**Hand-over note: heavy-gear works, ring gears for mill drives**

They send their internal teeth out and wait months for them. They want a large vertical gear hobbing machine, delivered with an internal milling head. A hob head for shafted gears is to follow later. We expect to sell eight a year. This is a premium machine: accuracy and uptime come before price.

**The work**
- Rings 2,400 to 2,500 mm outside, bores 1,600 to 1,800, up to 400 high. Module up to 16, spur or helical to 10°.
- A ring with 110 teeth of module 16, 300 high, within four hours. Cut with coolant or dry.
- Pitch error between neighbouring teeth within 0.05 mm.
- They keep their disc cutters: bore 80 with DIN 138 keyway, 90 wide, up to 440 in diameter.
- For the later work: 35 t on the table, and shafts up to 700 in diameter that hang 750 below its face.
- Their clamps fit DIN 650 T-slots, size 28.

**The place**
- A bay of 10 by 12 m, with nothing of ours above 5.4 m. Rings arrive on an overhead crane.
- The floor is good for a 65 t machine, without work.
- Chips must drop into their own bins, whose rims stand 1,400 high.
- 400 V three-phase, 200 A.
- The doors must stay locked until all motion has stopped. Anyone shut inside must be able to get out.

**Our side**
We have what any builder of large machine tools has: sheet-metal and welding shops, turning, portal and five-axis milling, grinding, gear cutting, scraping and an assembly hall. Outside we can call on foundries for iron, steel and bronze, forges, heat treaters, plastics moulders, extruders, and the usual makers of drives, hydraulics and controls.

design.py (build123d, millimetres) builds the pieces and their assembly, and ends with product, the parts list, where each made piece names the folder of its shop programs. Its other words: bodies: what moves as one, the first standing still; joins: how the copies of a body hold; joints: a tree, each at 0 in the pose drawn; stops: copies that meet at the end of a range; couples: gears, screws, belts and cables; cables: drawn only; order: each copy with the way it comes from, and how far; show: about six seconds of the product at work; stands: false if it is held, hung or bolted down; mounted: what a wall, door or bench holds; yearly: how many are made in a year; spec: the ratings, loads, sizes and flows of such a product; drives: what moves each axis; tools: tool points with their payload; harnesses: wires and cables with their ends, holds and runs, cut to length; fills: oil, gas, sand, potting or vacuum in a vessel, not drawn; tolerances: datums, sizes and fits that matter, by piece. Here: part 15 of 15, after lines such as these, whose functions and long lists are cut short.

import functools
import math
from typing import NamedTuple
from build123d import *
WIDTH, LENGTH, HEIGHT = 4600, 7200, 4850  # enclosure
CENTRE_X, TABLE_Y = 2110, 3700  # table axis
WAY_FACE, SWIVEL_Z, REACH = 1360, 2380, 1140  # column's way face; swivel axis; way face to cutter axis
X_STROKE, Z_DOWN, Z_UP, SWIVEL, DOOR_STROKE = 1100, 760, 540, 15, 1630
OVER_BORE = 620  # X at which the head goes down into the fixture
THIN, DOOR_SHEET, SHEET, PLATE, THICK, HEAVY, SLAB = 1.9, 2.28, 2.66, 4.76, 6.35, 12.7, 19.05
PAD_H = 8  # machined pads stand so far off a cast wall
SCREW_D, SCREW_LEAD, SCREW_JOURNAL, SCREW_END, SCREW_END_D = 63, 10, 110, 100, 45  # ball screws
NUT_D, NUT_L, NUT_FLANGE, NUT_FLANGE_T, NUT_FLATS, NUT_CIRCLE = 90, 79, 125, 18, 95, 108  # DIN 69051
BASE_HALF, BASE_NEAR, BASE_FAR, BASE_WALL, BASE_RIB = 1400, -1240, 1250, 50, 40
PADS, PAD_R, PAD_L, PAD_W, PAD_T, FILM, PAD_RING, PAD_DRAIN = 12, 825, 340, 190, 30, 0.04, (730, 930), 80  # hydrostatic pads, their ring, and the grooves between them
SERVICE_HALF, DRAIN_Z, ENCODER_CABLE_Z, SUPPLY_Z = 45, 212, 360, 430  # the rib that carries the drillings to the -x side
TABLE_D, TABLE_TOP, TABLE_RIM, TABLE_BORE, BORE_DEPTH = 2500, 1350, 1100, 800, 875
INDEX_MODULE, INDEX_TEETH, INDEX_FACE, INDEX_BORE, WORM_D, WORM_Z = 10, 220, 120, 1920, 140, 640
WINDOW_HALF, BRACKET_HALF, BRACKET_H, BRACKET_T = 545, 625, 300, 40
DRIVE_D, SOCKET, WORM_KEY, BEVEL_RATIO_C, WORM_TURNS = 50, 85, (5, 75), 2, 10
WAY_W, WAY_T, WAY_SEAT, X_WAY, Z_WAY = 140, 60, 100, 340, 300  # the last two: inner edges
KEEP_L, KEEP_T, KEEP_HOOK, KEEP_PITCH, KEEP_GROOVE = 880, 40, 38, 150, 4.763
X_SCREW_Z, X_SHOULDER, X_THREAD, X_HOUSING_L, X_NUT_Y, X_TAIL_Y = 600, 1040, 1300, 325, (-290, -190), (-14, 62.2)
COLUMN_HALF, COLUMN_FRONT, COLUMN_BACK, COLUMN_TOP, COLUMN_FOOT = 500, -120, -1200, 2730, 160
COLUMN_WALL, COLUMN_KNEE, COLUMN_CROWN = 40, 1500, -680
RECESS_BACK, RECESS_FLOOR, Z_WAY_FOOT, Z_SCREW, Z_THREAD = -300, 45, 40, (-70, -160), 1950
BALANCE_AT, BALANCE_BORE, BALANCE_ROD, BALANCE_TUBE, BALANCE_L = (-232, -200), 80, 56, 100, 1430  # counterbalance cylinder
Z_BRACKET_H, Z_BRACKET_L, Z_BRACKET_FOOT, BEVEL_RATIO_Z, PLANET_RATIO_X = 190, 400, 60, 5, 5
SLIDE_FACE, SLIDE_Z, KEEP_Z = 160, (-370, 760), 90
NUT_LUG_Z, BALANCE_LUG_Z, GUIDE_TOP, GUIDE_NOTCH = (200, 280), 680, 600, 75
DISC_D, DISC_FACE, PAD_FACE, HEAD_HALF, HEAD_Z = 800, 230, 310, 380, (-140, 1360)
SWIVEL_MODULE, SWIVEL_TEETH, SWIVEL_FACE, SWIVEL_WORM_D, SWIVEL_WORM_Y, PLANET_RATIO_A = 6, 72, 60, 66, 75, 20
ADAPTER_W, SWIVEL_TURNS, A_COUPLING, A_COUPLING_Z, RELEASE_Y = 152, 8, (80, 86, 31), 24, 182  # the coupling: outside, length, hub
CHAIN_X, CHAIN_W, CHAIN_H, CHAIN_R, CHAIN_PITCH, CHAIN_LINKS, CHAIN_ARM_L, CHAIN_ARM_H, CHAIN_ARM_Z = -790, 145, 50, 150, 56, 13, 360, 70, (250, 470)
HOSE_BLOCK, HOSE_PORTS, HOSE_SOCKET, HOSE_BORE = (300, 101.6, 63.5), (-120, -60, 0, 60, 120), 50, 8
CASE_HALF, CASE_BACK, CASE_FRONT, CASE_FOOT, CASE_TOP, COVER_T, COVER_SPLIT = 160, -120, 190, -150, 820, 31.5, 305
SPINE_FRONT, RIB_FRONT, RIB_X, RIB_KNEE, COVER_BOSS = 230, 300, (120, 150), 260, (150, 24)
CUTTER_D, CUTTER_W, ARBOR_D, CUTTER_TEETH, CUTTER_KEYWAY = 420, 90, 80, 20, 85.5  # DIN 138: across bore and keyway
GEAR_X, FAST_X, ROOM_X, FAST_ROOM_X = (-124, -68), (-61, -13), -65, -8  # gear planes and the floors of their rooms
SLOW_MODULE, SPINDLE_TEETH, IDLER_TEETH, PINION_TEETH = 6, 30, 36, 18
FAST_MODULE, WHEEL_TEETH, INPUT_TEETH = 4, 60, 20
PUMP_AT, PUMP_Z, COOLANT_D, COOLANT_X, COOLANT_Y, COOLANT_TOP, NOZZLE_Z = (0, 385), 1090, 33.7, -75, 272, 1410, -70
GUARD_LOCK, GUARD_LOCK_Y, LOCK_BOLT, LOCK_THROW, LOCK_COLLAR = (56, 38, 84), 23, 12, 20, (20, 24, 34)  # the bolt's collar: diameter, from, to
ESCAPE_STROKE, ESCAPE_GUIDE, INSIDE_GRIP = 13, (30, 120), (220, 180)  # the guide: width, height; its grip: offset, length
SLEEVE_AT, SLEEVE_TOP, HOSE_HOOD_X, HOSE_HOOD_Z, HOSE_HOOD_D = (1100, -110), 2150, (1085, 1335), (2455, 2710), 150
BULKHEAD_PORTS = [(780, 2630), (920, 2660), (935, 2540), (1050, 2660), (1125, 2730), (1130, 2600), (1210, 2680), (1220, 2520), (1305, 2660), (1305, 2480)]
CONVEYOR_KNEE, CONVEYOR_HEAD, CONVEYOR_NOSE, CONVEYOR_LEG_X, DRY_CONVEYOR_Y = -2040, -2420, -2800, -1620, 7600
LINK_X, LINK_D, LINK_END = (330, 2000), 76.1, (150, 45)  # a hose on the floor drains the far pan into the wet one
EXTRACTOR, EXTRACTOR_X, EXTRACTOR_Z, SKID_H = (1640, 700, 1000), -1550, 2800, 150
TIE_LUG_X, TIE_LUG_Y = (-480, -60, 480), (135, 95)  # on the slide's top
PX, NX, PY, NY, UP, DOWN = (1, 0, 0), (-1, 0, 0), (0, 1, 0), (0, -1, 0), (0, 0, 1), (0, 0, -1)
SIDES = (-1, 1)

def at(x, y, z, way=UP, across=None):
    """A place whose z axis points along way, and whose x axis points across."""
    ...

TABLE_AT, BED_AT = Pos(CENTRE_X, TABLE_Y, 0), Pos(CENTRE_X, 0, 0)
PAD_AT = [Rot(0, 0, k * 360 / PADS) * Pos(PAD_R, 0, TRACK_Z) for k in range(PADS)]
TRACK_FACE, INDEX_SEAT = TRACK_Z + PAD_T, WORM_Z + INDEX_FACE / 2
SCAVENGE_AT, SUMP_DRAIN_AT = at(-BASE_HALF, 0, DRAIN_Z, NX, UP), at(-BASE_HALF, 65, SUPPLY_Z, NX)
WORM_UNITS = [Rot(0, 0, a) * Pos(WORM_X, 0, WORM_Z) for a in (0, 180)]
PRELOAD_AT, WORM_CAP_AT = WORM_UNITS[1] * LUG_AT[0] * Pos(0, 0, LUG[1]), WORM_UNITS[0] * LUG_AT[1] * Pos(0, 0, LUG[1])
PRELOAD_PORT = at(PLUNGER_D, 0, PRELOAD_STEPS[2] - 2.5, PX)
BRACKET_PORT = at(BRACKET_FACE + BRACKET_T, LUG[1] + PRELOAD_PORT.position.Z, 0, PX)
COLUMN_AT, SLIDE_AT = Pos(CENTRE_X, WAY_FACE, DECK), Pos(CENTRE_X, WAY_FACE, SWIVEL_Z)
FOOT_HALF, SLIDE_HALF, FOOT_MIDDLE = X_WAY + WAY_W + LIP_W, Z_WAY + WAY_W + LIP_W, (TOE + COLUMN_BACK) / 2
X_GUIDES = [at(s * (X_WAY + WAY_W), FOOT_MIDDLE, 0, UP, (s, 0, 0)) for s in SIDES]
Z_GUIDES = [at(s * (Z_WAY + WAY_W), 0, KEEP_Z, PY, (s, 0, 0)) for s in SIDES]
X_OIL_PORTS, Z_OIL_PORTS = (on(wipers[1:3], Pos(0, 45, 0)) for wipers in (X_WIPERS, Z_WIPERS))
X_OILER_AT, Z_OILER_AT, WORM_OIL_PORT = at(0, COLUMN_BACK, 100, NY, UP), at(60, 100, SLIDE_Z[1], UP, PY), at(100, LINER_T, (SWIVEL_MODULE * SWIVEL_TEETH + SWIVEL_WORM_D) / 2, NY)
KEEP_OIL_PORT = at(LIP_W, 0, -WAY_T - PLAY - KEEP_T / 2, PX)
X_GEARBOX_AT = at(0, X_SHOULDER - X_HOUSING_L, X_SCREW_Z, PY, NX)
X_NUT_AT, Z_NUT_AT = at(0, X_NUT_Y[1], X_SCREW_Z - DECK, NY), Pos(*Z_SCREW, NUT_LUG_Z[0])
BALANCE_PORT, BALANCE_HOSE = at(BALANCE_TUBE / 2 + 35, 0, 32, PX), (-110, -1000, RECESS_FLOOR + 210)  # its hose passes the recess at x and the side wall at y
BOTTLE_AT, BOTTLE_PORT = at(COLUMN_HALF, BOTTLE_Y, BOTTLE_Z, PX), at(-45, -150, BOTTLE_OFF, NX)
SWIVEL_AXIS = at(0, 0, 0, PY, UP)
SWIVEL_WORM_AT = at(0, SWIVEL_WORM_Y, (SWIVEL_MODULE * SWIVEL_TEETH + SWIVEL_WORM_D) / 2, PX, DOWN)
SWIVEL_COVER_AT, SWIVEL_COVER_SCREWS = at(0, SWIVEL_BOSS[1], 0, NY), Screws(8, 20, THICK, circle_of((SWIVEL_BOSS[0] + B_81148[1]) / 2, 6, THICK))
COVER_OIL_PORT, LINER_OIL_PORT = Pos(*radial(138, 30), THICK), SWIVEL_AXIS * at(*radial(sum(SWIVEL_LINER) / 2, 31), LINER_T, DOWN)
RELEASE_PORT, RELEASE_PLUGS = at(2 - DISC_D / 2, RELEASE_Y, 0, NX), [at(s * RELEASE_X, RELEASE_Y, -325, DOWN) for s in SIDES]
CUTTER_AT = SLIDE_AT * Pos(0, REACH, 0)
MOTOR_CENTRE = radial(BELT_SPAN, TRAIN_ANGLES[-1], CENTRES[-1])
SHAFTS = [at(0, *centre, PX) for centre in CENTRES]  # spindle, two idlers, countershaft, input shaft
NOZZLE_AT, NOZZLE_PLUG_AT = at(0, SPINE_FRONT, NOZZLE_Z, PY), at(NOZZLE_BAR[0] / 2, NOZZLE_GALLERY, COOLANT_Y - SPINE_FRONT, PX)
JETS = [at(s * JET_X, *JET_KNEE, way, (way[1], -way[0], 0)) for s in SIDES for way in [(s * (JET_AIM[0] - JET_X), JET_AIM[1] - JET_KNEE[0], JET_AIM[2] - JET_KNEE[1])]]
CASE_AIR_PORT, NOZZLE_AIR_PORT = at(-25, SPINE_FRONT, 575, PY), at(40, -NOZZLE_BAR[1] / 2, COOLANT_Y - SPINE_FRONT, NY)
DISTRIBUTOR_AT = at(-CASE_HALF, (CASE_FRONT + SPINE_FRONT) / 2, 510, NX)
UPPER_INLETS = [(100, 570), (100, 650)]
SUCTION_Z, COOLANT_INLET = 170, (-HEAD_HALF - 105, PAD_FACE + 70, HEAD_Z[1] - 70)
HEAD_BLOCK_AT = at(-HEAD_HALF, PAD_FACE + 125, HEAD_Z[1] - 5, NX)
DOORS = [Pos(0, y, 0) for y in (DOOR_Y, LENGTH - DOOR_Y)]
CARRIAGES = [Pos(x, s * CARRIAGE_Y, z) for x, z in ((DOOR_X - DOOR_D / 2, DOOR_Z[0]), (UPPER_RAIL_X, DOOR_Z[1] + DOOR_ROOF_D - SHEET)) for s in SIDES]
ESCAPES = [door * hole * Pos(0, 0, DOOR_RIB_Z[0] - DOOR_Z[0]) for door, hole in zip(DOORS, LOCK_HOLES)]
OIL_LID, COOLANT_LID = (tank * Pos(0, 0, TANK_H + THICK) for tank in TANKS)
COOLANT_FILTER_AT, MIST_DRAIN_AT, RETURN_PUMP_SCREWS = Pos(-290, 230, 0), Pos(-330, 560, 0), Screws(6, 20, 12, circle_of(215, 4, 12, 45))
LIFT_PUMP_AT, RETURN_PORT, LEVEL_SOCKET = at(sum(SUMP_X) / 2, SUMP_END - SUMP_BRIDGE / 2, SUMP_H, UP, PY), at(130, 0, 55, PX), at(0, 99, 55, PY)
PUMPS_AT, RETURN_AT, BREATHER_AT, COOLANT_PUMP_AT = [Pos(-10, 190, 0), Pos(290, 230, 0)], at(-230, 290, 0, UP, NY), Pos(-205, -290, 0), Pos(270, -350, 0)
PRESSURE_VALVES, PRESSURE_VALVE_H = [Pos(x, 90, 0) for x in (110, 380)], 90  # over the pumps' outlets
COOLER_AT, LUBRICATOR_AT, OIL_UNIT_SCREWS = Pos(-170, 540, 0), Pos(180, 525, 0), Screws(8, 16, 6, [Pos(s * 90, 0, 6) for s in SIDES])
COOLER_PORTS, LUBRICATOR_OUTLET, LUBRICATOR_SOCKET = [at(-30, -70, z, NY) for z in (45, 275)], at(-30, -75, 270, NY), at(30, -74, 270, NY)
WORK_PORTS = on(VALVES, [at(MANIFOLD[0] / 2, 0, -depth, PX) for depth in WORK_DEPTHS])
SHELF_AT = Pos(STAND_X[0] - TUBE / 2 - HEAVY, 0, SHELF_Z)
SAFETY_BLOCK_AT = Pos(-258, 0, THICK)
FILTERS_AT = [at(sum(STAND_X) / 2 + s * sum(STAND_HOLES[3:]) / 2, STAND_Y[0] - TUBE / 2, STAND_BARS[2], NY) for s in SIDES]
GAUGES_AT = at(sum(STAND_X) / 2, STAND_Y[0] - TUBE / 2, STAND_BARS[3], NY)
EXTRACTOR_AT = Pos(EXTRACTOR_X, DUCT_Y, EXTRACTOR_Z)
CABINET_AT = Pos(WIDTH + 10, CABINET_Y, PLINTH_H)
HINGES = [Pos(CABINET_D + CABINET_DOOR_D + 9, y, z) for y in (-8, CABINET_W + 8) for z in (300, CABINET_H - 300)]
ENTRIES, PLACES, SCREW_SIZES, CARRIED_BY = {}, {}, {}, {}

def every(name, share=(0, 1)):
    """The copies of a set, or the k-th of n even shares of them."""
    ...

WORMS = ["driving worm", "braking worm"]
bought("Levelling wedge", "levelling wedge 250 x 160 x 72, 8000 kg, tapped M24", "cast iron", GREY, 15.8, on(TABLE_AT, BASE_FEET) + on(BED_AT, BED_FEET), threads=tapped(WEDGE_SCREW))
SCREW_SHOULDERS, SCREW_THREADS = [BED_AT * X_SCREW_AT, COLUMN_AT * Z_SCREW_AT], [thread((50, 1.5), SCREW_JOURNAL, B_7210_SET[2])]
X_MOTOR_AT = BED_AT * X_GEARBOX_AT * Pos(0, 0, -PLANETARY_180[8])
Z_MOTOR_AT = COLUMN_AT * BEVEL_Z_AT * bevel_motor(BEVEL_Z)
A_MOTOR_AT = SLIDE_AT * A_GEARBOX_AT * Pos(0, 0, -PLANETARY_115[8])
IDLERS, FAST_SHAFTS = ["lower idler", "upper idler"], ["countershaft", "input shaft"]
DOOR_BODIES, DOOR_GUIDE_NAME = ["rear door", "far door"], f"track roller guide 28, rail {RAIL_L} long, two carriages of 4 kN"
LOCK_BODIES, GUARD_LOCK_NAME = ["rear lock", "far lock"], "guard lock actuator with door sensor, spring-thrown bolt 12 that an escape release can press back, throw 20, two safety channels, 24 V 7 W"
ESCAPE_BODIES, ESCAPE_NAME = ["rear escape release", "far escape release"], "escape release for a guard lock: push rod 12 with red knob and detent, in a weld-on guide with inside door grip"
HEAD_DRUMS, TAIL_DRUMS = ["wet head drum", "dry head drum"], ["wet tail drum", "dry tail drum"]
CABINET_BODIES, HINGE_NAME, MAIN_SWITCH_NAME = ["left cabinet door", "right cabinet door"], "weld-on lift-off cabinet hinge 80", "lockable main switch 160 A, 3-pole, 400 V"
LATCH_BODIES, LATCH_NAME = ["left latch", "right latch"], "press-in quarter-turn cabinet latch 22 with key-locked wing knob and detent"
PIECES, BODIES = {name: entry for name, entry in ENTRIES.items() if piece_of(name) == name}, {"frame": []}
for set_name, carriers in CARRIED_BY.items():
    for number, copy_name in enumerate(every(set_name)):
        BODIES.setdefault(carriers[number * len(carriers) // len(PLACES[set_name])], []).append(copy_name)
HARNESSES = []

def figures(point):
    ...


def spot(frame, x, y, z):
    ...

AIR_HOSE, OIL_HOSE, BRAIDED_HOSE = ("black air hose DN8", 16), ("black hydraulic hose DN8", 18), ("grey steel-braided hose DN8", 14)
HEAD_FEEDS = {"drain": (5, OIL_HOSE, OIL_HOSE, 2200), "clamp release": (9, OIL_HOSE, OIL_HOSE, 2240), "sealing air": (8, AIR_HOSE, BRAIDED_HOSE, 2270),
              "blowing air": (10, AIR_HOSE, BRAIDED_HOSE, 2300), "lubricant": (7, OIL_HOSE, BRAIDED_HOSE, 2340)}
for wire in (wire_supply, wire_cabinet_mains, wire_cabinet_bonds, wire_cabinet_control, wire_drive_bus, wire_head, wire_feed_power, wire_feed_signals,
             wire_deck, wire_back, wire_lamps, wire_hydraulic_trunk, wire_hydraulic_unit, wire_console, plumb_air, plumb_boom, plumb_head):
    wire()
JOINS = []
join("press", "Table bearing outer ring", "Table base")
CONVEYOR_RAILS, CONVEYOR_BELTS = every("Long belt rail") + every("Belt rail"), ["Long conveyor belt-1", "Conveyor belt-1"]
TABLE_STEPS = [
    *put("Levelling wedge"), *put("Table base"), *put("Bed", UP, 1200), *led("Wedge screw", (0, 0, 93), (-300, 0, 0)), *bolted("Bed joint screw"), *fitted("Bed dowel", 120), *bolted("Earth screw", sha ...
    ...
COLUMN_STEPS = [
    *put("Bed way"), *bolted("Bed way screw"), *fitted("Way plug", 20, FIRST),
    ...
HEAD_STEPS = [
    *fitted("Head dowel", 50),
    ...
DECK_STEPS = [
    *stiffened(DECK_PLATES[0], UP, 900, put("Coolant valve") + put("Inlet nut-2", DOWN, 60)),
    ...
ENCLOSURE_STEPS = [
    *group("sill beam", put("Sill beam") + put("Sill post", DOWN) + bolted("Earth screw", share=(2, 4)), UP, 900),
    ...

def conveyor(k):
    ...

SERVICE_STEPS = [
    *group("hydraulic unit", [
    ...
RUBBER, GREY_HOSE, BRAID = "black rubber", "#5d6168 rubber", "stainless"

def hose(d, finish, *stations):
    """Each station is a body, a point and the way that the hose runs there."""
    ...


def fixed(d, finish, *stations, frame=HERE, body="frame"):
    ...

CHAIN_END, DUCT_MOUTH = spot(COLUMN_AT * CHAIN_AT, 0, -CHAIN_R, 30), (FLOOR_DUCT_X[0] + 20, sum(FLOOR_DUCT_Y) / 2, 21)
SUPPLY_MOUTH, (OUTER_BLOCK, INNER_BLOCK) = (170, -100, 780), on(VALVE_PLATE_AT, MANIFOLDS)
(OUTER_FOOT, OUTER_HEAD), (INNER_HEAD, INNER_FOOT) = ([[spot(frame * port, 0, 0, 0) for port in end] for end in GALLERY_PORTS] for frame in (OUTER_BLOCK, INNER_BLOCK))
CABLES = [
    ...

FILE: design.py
    fixed(88, RUBBER, (spot(PLACES["Link elbow"][1], 0, *LINK_END), NX), ((1200, DRY_CONVEYOR_Y - LINK_X[1], LINK_END[1]), NX), ((LINK_X[0], 4700, LINK_END[1]), NY), (spot(PLACES["Link elbow"][0], 0, *LINK_END), NY)),
    # Back to the tank: from the wet conveyor's pan, and from the extractor
    fixed(48, RUBBER, (spot(PLACES["Return pump"][0] * RETURN_PORT, 0, 0, 0), PY), ((-230, 2930, 480), (-0.6, 1, 0.5)), ((-480, 3030, 590), NX), (spot(PLACES["Coolant filter"][0] * RETURN_PORT, 0, 0, 0), NX)),
    fixed(24, RUBBER, (spot(EXTRACTOR_AT, 0, -EXTRACTOR[1] / 2, 20), (0, -1, -1)), ((-1640, 3560, 2280), DOWN), ((-1500, 3520, 1700), (0.3, 0, -1)), (spot(COOLANT_LID * MIST_DRAIN_AT, 0, 0, 0), DOWN)),
    # End wall to the drag chain
    *[hose(20, finish, ("frame", (x, 20, z), PY), ("frame", (x, 120, z - 150), DOWN), ("frame", (x + 30, 200, 1300), DOWN), ("column", (1150, 520, 900 + 45 * k), (0.5, 1, 0)),
           ("column", (CHAIN_END[0] - 45 + 30 * k, 800, 1500), UP), ("column", (CHAIN_END[0] - 45 + 30 * k, 830, CHAIN_END[2]), UP),
           ("column", (CHAIN_END[0] - 45 + 30 * k, 915, CHAIN_END[2] + 110), PY), ("column", (CHAIN_END[0] - 45 + 30 * k, *CHAIN_END[1:]), DOWN))
      for k, ((x, z), finish) in enumerate(zip(BULKHEAD_PORTS, (RUBBER, "#1f6f8b rubber", RUBBER, RUBBER)))],
    # Outside the end wall: the sleeved bundle and its oil hoses
    fixed(190, "black fabric", ((1260, SLEEVE_AT[1], 10), UP), ((1150, SLEEVE_AT[1], 900), (-0.1, 0, 1)), ((*SLEEVE_AT, SLEEVE_TOP), UP)),
    *[fixed(22, RUBBER, ((SLEEVE_AT[0] + 0.2 * (x - SLEEVE_AT[0]), SLEEVE_AT[1] - 0.3 * (z - 2600), SLEEVE_TOP - 20), UP), ((x, -PLATE - 35, z - 40), UP))
      for k, (x, z) in enumerate(BULKHEAD_PORTS) if (k + 1, AIR_HOSE) not in [feed[:2] for feed in HEAD_FEEDS.values()]],
    # Hydraulic unit: return and supply to the floor duct; pumps to filters, filters to gauges, gauges and safety block to the manifolds
    fixed(32, GREY_HOSE, (spot(COOLER_AT * COOLER_PORTS[1], 0, 0, 0), NY), ((-330, 330, 240), NY), ((-290, 140, 90), (1, -0.3, -0.6)), (spot(RETURN_AT, 80, 0, 50), PY), frame=OIL_LID),
    fixed(40, GREY_HOSE, (spot(OIL_LID * COOLER_AT * COOLER_PORTS[0], 0, 0, 0), NY), (spot(OIL_LID, -350, 310, 45), NY), (spot(OIL_LID, -270, 60, 45), (1, -1, 0)), ((-1080, 400, 610), (0.6, -1, 0)),
          ((-800, 120, 590), (1, -0.3, 0)), ((-470, 70, 570), (1, -0.2, -0.5)), ((-380, -60, 130), (0.5, -0.5, -1)), ((DUCT_MOUTH[0], DUCT_MOUTH[1] + 50, DUCT_MOUTH[2]), PX)),
    fixed(40, GREY_HOSE, (spot(OIL_LID, *SUPPLY_MOUTH), (1, -1, 0)), ((-650, 200, 1050), (0.2, -0.2, -1)), ((-460, 20, 600), (0.2, -0.2, -1)), ((-390, -120, 150), (0.6, -0.4, -1)), (DUCT_MOUTH, PX)),
    *[fixed(14, BRAID, (spot(valve, 0, 0, PRESSURE_VALVE_H), UP), (spot(valve, 0, -150, 560), (0, -1, 1)), (spot(place, 0, -45, 0), NY), frame=OIL_LID) for valve, place in zip(PRESSURE_VALVES, FILTERS_AT)],
    fixed(8, BRAID, (spot(LUBRICATOR_AT * LUBRICATOR_OUTLET, 0, 0, 0), NY), ((140, 380, 450), (0, -0.5, 1)), ((150, 0, 740), NY), (SUPPLY_MOUTH, (1, -1, 0)), frame=OIL_LID),
    *[fixed(14, BRAID, (spot(place, s * 45, -45, 60), (s, 0, 0)), (spot(place, s * 125, 80, 70), UP), (spot(GAUGES_AT, s * 160, -300, 30), (-s, 0, 0)), frame=OIL_LID) for s, place in zip(SIDES, FILTERS_AT)],
    *[fixed(16, RUBBER, (spot(GAUGES_AT, x, -300, 0), PY), ((240 + x, port[1] - 30, 780), DOWN), ((140, port[1], 700), NX), (port, UP), frame=OIL_LID) for x, port in zip((60, 0), INNER_FOOT)],
    fixed(16, RUBBER, (spot(GAUGES_AT, -60, -300, 0), PY), ((160, -50, 850), DOWN), (SUPPLY_MOUTH, (1, -1, 0)), frame=OIL_LID),
    *[fixed(16, RUBBER, (inner, UP), ((inner[0], (inner[1] + outer[1]) / 2, outer[2] + 10), UP), (outer, DOWN), frame=OIL_LID) for inner, outer in zip(INNER_HEAD, OUTER_HEAD)],
    *[fixed(8, BRAID, ((x, y, z), NY), ((x + 30, y - 35, z - 35), DOWN), (SUPPLY_MOUTH, PX), frame=OIL_LID) for x, y, z in (spot(INNER_BLOCK * port, 0, 0, 0) for port in WORK_PORTS)],
    *[fixed(8, BRAID, ((x, y, z), NY), ((x, y - 40, z - 50), DOWN), ((x, y - 40, 790), DOWN), ((10, -85, 740), (1, 0.4, 0)), (SUPPLY_MOUTH, PX), frame=OIL_LID)
      for x, y, z in (spot(OUTER_BLOCK * port, 0, 0, 0) for port in WORK_PORTS)],
    fixed(20, RUBBER, (spot(SHELF_AT * SAFETY_BLOCK_AT, 0, 55, 60), PY), ((-190, 240, 780), (0.5, 0, -1)), ((-80, 140, 640), (1, -1, 0)), ((*OUTER_FOOT[0][:2], 760), UP), (OUTER_FOOT[0], UP), frame=OIL_LID),
    fixed(24, RUBBER, (OUTER_FOOT[1], DOWN), ((*OUTER_FOOT[1][:2], 740), DOWN), ((-150, 200, 400), (-0.4, 0.5, -1)), (spot(RETURN_AT, 0, 0, 115), DOWN), frame=OIL_LID),
    # Head oil: from the distributor on to the upper bearings
    *[fixed(6, BRAID, (spot(DISTRIBUTOR_AT, -18, -rise, 12), NY), ((-CASE_HALF - 24, y + 25, z - 15), (0, -1, 1)), ((-CASE_HALF - PAD_H, y, z), PX), frame=CUTTER_AT, body="head") for rise, (y, z) in zip((24, 38), UPPER_INLETS)],
    # Table, under the deck to the floor duct: 40 bar to the pads and to the preload cylinder, and the scavenge pump's return
    *[fixed(d, RUBBER, (spot(TABLE_AT * port, 0, 0, 0), way), ((x + 40, 2700, 300), (0, -1, -0.5)), ((x + 40, 2050, 20), NY), ((x + 40, 1250, 20), NY), ((x + 780, 0, 200), NY), ((x + 950, -170, 20), DOWN))
      for d, port, way, x in ((24, at(-BASE_HALF, 0, SUPPLY_Z), NX, 440), (14, WORM_UNITS[1] * BRACKET_PORT, NX, 480), (32, SCAVENGE_AT * Pos(0, -35, 50), NY, 520))],
    fixed(8, BRAID, (spot(WORM_UNITS[1] * BRACKET_PORT, 0, 0, -BRACKET_T), PX), (spot(PRELOAD_AT * PRELOAD_PORT, 0, 0, 0), PX), frame=TABLE_AT),
    # Counterbalance, 95 bar: from its accumulator to a tee in the column, where the line from the hydraulic unit tops it up
    fixed(24, RUBBER, (spot(BOTTLE_AT * BOTTLE_PORT, 0, 0, 0), NY), ((COLUMN_HALF, *BALANCE_HOSE[1:]), NX), ((BALANCE_HOSE[0], RECESS_BACK - COLUMN_WALL, BALANCE_HOSE[2]), PY), frame=COLUMN_AT, body="column"),
    hose(24, RUBBER, ("frame", (BULKHEAD_PORTS[5][0], 20, BULKHEAD_PORTS[5][1]), PY), ("frame", (BULKHEAD_PORTS[5][0] + 80, 120, HOSE_HOOD_Z[0]), DOWN), ("frame", (BULKHEAD_PORTS[5][0], 160, 1300), DOWN), *[("column", spot(COLUMN_AT, *point), way) for point, way in (
        ((-COLUMN_HALF - 250, *BALANCE_HOSE[1:]), PX), ((COLUMN_WALL - COLUMN_HALF, *BALANCE_HOSE[1:]), PX), ((BALANCE_HOSE[0], RECESS_BACK, BALANCE_HOSE[2]), PY),
        ((-40, BALANCE_AT[1], 160), DOWN), (spot(Pos(*BALANCE_AT, RECESS_FLOOR) * BALANCE_PORT, 0, 0, 0), NX))]),
    # Way oil: to each distributor, and from it to the two liners, the keep plates, the ball nut and the swivel worm
    fixed(8, BRAID, ((CHAIN_X, -840, 150), NY), ((CHAIN_X, COLUMN_BACK + 100, 230), NY), ((-COLUMN_HALF, COLUMN_BACK - 25, 230), PX), (spot(X_OILER_AT, 18, 0, 12), DOWN), frame=COLUMN_AT, body="column"),
    *[fixed(6, BRAID, (spot(X_OILER_AT, -18, -s * 10, 12), DOWN), ((s * 250, COLUMN_BACK - 25, 55), (s, 0, 0)), (spot(port, 0, 0, 0), PY), frame=COLUMN_AT, body="column") for s, port in zip(SIDES, X_OIL_PORTS)],
    fixed(6, BRAID, (spot(X_OILER_AT, -18, 25, 12), DOWN), ((-180, COLUMN_BACK + 40, -25), PY), ((-180, X_NUT_Y[1] - 40, -40), PY), (spot(X_NUT_AT, -NUT_FLANGE / 2, 0, -NUT_FLANGE_T / 2), PX), frame=COLUMN_AT, body="column"),
    fixed(8, BRAID, ((CHAIN_X, -WAY_T - CHAIN_H / 2, CHAIN_ARM_Z[0] + 30), UP), ((CHAIN_X, -WAY_T - CHAIN_H / 2, CHAIN_ARM_Z[1] + 60), UP), ((-SLIDE_HALF, 60, SLIDE_Z[1] + 30), PX), ((TIE_LUG_X[1], 70, SLIDE_Z[1] + 15), PX), (spot(Z_OILER_AT, 0, 45, 12), PX), frame=SLIDE_AT, body="slide"),
    *[fixed(6, BRAID, (spot(Z_OILER_AT, -18, -s * 10, 12), NY), ((s * 280, 45, SLIDE_Z[1] + 15), (s, 0, 0)), (spot(port, 0, 0, 0), DOWN), frame=SLIDE_AT, body="slide") for s, port in zip(SIDES, Z_OIL_PORTS)],
    *[fixed(6, BRAID, (spot(Z_OILER_AT, -18, s * 25, 12), NY), ((60 - s * 25, 5, SLIDE_Z[1] + 12), NY), ((60 - s * 25, -25, SLIDE_Z[1] - 40), DOWN), ((60 - s * 25, -25, 330), DOWN), end, frame=SLIDE_AT, body="slide")
      for s, end in zip(SIDES, ((spot(WORM_OIL_PORT, 0, 0, 0), PY), (spot(Z_NUT_AT, NUT_FLANGE / 2, 0, -NUT_FLANGE_T / 2), NX)))],
    *[fixed(6, BRAID, (spot(Z_OILER_AT, -18, s * 17, 20), NY), ((60 - s * 17, 0, SLIDE_Z[1] + 22), NY), ((150 - s * 10, -35, SLIDE_Z[1] - 120), DOWN), (spot(port, 0, 0, 60), (0, 0.3, -1)), (spot(port, 0, 0, 0), PY), frame=SLIDE_AT, body="slide")
      for s, port in zip(SIDES, (LINER_OIL_PORT, SWIVEL_COVER_AT * COVER_OIL_PORT))],
    *[fixed(6, BRAID, (spot(X_OILER_AT, 0, -s * 45, 12), (s, 0, 0)), ((s * (FOOT_HALF - 30), COLUMN_BACK - 25, 40), (s, 0, -1)), ((s * (FOOT_HALF + 10), COLUMN_BACK + 30, -20), PY),
            ((s * (FOOT_HALF + 10), FOOT_MIDDLE - 40, -75), PY), (spot(guide * KEEP_OIL_PORT, 0, 0, 0), (-s, 0, 0)), frame=COLUMN_AT, body="column") for s, guide in zip(SIDES, X_GUIDES)],
    *[fixed(6, BRAID, (spot(Z_OILER_AT, -18, -s * 38, 12), NY), ((s * 280, 30, SLIDE_Z[1] + 15), (s, 0, 0)), ((s * SLIDE_HALF, 15, SLIDE_Z[1] + 12), (s, -1, -1)),
            ((s * (SLIDE_HALF + 12), -WAY_T - KEEP_T / 2, GUIDE_TOP), DOWN), ((s * (SLIDE_HALF + 12), -WAY_T - KEEP_T / 2, KEEP_Z + 40), DOWN), (spot(guide * KEEP_OIL_PORT, 0, 0, 0), (-s, 0, 0)), frame=SLIDE_AT, body="slide") for s, guide in zip(SIDES, Z_GUIDES)],
    # Clamp release, 100 bar: from the head's hose block to the swivel plate
    fixed(14, BRAID, (spot(HEAD_BLOCK_AT, -HOSE_PORTS[1], -HOSE_BLOCK[1] / 2, HOSE_BLOCK[2] / 2), UP), ((-HEAD_HALF - 35, PAD_FACE + 130, HEAD_Z[1] + 90), NY), ((-HEAD_HALF - 30, DISC_FACE + 75, HEAD_Z[1] + 90), NY),
          ((-HEAD_HALF - 25, DISC_FACE + 20, HEAD_Z[1] + 35), DOWN), ((-HEAD_HALF - 45, RELEASE_Y + 12, 800), DOWN),
          ((-HEAD_HALF - 70, RELEASE_Y + 8, 80), DOWN), (spot(RELEASE_PORT, 0, 0, 0), PX), frame=SLIDE_AT, body="head"),
    # From the head's hose block, beside the coolant pipe: air to the gear room and the nozzles; the oil pump's return to the tank
    *[fixed(8, BRAID, (spot(Pos(0, -REACH, 0) * HEAD_BLOCK_AT, -HOSE_PORTS[k], -HOSE_BLOCK[1] / 2, HOSE_BLOCK[2] / 2), UP), ((-HEAD_HALF + 40, PAD_FACE + 145 - REACH - HOSE_PORTS[k], COOLANT_TOP + 10), (1, 0.6, 0)), ((x - 120, -150, COOLANT_TOP), (0.4, 1, 0)), ((x, SPINE_FRONT + 25, HEAD_Z[1]), DOWN),
            ((x, SPINE_FRONT + 25, port[2] + 60), DOWN), (port, way), frame=CUTTER_AT, body="head")
      for k, x, port, way in ((2, CASE_AIR_PORT.position.X, spot(CASE_AIR_PORT, 0, 0, 0), NY), (3, NOZZLE_AIR_PORT.position.X, spot(NOZZLE_AT * NOZZLE_AIR_PORT, 0, 0, 0), DOWN),
                              (0, 90, (PUMP_AT[0] + 40, PUMP_AT[1], PUMP_Z - 135), NX))],
    # Cooled, filtered oil from the tank: from the hose block to the head's distributor
    fixed(12, BRAID, (spot(Pos(0, -REACH, 0) * HEAD_BLOCK_AT, -HOSE_PORTS[4], -HOSE_BLOCK[1] / 2, HOSE_BLOCK[2] / 2), UP), ((-HEAD_HALF + 40, PAD_FACE + 145 - REACH - HOSE_PORTS[4], COOLANT_TOP + 10), (1, 0.6, 0)),
          ((-55, -150, COOLANT_TOP + 35), PY), ((-CASE_HALF - 15, PUMP_AT[1] - 50, HEAD_Z[1]), DOWN), ((-CASE_HALF - 15, PUMP_AT[1] - 50, PUMP_Z - 100), DOWN), ((-CASE_HALF - 12, SPINE_FRONT + 20, 850), DOWN),
          (spot(DISTRIBUTOR_AT, 0, -45, 12), DOWN), frame=CUTTER_AT, body="head"),
]


# ---------------------------------------------------------------- Product
def hinge(name, on_body, moves, place, **more):
    return {"name": name, "type": "hinge", "on": on_body, "moves": moves, "at": list(place.position), "axis": [round(v) for v in (place * Pos(0, 0, 1)).position - place.position], **more}


def slide(name, on_body, moves, place, axis, low, high, **more):
    return {"name": name, "type": "slide", "on": on_body, "moves": moves, "at": list(place.position), "axis": axis, "range": [low, high], **more}


def couple(follows, drive, ratio, follower, driver, **more):
    return {"follows": follows, "drive": drive, "ratio": ratio, "between": [follower, driver], **more}


def drive(joint, motor, rated, peak, speed, brake=False, copy=1):
    return {"joint": joint, "by": [f"{motor} motor case-{copy}", f"{motor} motor shaft-{copy}"], "rated": rated, "peak": peak, "speed": speed, "brake": brake}


FLOOR_STANDING = ["Levelling wedge", "End lower panel", "Far lower panel", "Back conveyor panel", "Back lower panel", "Front lower panel", "Sill panel", "Sill post", "Deck leg", "Platform leg",
                  "Floor duct", "Conveyor leg", "Conveyor foot", "Tail trestle", "Drip tray", "Extractor foot", "Cabinet plinth"]

product = {
    "name": "Large vertical gear hobbing machine with internal milling head",
    "yearly": 8,
    "pieces": PIECES,
    "bodies": BODIES,
    "joins": JOINS,
    "joints": [
        slide("x axis", "frame", "column", COLUMN_AT, PY, 0, X_STROKE),
        slide("z axis", "column", "slide", SLIDE_AT, UP, -Z_DOWN, Z_UP, after={"x axis": OVER_BORE}),
        hinge("a axis", "slide", "head", SLIDE_AT * SWIVEL_AXIS, range=[-SWIVEL, SWIVEL]),
        hinge("b axis", "head", "spindle", CUTTER_AT * SHAFTS[0]),
        hinge("c axis", "frame", "table", TABLE_AT * Pos(0, 0, TRACK_FACE)),
        hinge("x screw", "frame", "x screw", BED_AT * X_GEARBOX_AT),
        hinge("x rotor", "frame", "x rotor", X_MOTOR_AT),
        hinge("z screw", "column", "z screw", SCREW_SHOULDERS[1]),
        hinge("z rotor", "column", "z rotor", Z_MOTOR_AT),
        hinge("swivel worm", "slide", "swivel worm", SLIDE_AT * SWIVEL_WORM_AT),
        hinge("a rotor", "slide", "a rotor", A_MOTOR_AT),
        *[hinge(name, "head", name, CUTTER_AT * shaft * Pos(0, 0, sum(GEAR_X) / 2)) for name, shaft in zip(IDLERS + FAST_SHAFTS, SHAFTS[1:])],
        hinge("b rotor", "head", "b rotor", CUTTER_AT * at(0, *MOTOR_CENTRE, PX)),
        *[hinge(name, "frame", name, place) for name, place in zip(WORMS + HEAD_DRUMS + TAIL_DRUMS, PLACES["Table worm"] + PLACES["Head drum"] + PLACES["Tail drum"])],
        hinge("cross shaft", "frame", "cross shaft", PLACES["Cross shaft"][0]),
        *[slide(name, "frame", name, place * CARRIAGES[0], way, 0, DOOR_STROKE, holds_by="hand") for name, place, way in zip(DOOR_BODIES, DOORS, (PY, NY))],
        *[slide(name, "frame", name, place * Pos(0, 0, GUARD_LOCK[2] - 10), UP, 0, LOCK_THROW, after={shut: DOOR_STROKE}) for name, shut, place in zip(LOCK_BODIES, DOOR_BODIES, PLACES["Guard lock case"])],
        *[slide(name, DOOR_BODIES[k], name, ESCAPES[k], DOWN, 0, ESCAPE_STROKE, holds_by=[f"Escape release guide-{k + 1}", f"Escape release rod-{k + 1}"]) for k, name in enumerate(ESCAPE_BODIES)],
        *[hinge(name, "frame", name, CABINET_AT * place * at(0, 0, 0, way), range=[0, 100], holds_by="hand", lifts_off=True, after={latch: 90})
          for name, latch, place, way in zip(CABINET_BODIES, LATCH_BODIES, HINGES[::2], (DOWN, UP))],
        *[hinge(name, CABINET_BODIES[k], name, PLACES["Cabinet latch"][k], holds_by=[f"Cabinet latch-{k + 1}", f"Latch knob-{k + 1}"]) for k, name in enumerate(LATCH_BODIES)],
    ],
    "stops": [
        {"joint": "x axis", "at": 0, "between": ["Hold-down block-2", "Axis buffer-3"]},
        {"joint": "x axis", "at": X_STROKE, "between": ["Keep plate-2", "Axis buffer-4"]},
        {"joint": "z axis", "at": -Z_DOWN, "between": ["Keep plate-4", "Axis buffer-7"]},
        {"joint": "z axis", "at": Z_UP, "between": ["Keep plate-4", "Axis buffer-8"]},
        {"joint": "rear door", "at": 0, "between": ["Door carriage-1", every("Door buffer")[0]]},
        {"joint": "rear door", "at": DOOR_STROKE, "between": ["Door carriage-2", every("Door buffer")[1]]},
        {"joint": "far door", "at": 0, "between": ["Door carriage-6", every("Door buffer")[2]]},
        {"joint": "far door", "at": DOOR_STROKE, "between": ["Door carriage-5", every("Door buffer")[3]]},
        *[{"joint": name, "at": end, "between": [f"Guard lock bolt-{k + 1}", f"Guard lock case-{k + 1}"]} for k, name in enumerate(LOCK_BODIES) for end in (0, LOCK_THROW)],
        *[{"joint": name, "at": end, "between": [f"Escape release rod-{k + 1}", f"Escape release guide-{k + 1}"]} for k, name in enumerate(ESCAPE_BODIES) for end in (0, ESCAPE_STROKE)],
    ],
    "couples": [
        couple("x screw", "x axis", -360 / SCREW_LEAD, "X ball screw-1", "X ball nut-1", unit=True),
        couple("x rotor", "x screw", PLANET_RATIO_X, "X gearbox input-1", "X gearbox output-1", unit=True),
        couple("z screw", "z axis", -360 / SCREW_LEAD, "Z ball screw-1", "Z ball nut-1", unit=True),
        couple("z rotor", "z screw", BEVEL_RATIO_Z, "Z gearbox input-1", "Z gearbox output-1", unit=True),
        couple("swivel worm", "a axis", -SWIVEL_TEETH, "Swivel worm-1", "Swivel wheel-1"),
        couple("a rotor", "swivel worm", -PLANET_RATIO_A, "A gearbox input-1", "A gearbox output-1", unit=True),
        couple("lower idler", "b axis", -SPINDLE_TEETH / IDLER_TEETH, "Idler gear-1", "Spindle gear-1"),
        couple("upper idler", "lower idler", -1, "Idler gear-2", "Idler gear-1"),
        couple("countershaft", "upper idler", -IDLER_TEETH / PINION_TEETH, "Countershaft-1", "Idler gear-2"),
        couple("input shaft", "countershaft", -WHEEL_TEETH / INPUT_TEETH, "Input shaft-1", "Counter gear-1"),
        {"follows": "b rotor", "drive": "input shaft", "between": ["Motor pulley-1", "Input pulley-1"], "belt": "Spindle belt-1"},
        couple("driving worm", "c axis", -INDEX_TEETH, "Table worm-1", "Index wheel-1"),
        couple("braking worm", "c axis", INDEX_TEETH, "Table worm-2", "Index wheel-3"),
        couple("cross shaft", "driving worm", BEVEL_RATIO_C, "C gearbox input-1", "C gearbox output-1", unit=True),
        *[{"follows": tail, "drive": head, "between": [f"Tail drum-{k + 1}", f"Head drum-{k + 1}"], "belt": CONVEYOR_BELTS[k]} for k, (head, tail) in enumerate(zip(HEAD_DRUMS, TAIL_DRUMS))],
    ],
    "drives": [
        drive("x axis", "X", 70000, 150000, 50),  # 28 N m x 5 on a lead of 10
        drive("z axis", "Z", 70000, 150000, 66.7, brake=True),
        drive("a axis", "A", 8000, 16000, 8, brake=True),  # 14.3 N m x 20 x 72 at 40%
        drive("b axis", "B", 1250, 2200, 1080),  # 140 N m x 10 at 90%
        drive("c axis", "C", 25000, 50000, 27),  # 95 N m x 2 x 220 at 60%
        *[drive(name, "Conveyor", 350, 600, 27, copy=k + 1) for k, name in enumerate(HEAD_DRUMS)],
        *[{"joint": name, "by": [f"Guard lock case-{k + 1}", f"Guard lock bolt-{k + 1}"], "rated": 10, "peak": 20, "speed": 100} for k, name in enumerate(LOCK_BODIES)],
    ],
    "tools": [
        {"on": "Table-1", "at": [CENTRE_X, TABLE_Y, TABLE_TOP], "payload_kg": 40000},
        {"on": "Cutter spindle-1", "at": list(CUTTER_AT.position), "payload_kg": 80},
    ],
    "harnesses": [harness.finished() for harness in HARNESSES],
    "cables": CABLES,
    "order": [*TABLE_STEPS, *conveyor(0), *conveyor(1), *DECK_STEPS, *COLUMN_STEPS, *HEAD_STEPS, *ENCLOSURE_STEPS, *SERVICE_STEPS],
    "show": [
        {"move": {"x axis": OVER_BORE, "a axis": 10, "c axis": 30}, "seconds": 1.2},
        {"move": {"z axis": -620, "b axis": 720, "c axis": 36, "wet head drum": 48, "dry head drum": 48}, "seconds": 1.8, "steady": True},
        {"move": {"z axis": 100, "b axis": 1080, "c axis": 60}, "seconds": 1.2},
        {"move": {"x axis": 0, "z axis": 0, "a axis": 0}, "seconds": 1},
        {"move": {"rear door": DOOR_STROKE, "far door": DOOR_STROKE}, "seconds": 1.2},
        {"move": {"rear lock": LOCK_THROW, "far lock": LOCK_THROW}, "seconds": 0.3},
    ],
    "tolerances": {"together": [["Table base", "Bed"], ["Table", "Index wheel"], ["Swivel plate", "Head arm"], ["Head arm", "Gear case"],  # aligned and bolted, then reamed for their dowels
                                ["Gear case", "Lower gear cover"], ["Gear case", "Upper gear cover"]]},
    "stands": False,
    "mounted": [copy for name in FLOOR_STANDING for copy in every(name)],
    "fills": [{"in": "Tank shell-1", "of": "mineral oil", "litres": 450}, {"in": "Tank shell-2", "of": "mineral oil", "litres": 450}],
    "spec": {
        "size": [8610, 10790, HEIGHT],
        "grams": 57_000_000,
        "volts": 400,
        "watts": 80000,
        "mates": [["Table-1", "T-slot 28"], ["Fixture ring-1", "T-slot 28"], ["Cutter spindle-1", f"cutter arbor {ARBOR_D}"], ["Valve manifold-1", "NG6 subplate"], ["Inlet valve-1", "G1 1/4"]],
        "work": [{"drive": "x axis", "by": "motor", "out": "x axis", "travel": X_STROKE, "newtons": 7000, "rated": 70000},
                 {"drive": "z axis", "by": "motor", "out": "z axis", "travel": Z_DOWN + Z_UP, "newtons": 7000, "rated": 70000}],
        "flows": [{"of": "oil", "bar": 40, "in": figures(spot(TABLE_AT, 30 - BASE_HALF, 0, SUPPLY_Z)), "out": figures(spot(TABLE_AT * PAD_AT[0], 0, 0, PAD_T / 2)), "bore": 8},  # to the farthest pad's jet
                  {"of": "oil", "bar": 2, "in": figures(spot(SLIDE_AT * Pos(*COOLANT_INLET), 0, 0, 20)), "out": figures(spot(CUTTER_AT * JETS[1], 0, 0, 25)), "bore": 10}],  # coolant
        "loads": [{"on": "Table-1", "newtons": 392000, "way": DOWN}, {"on": "Disc cutter-1", "newtons": 7000, "way": UP}],  # heaviest work; cutting force
    },
}
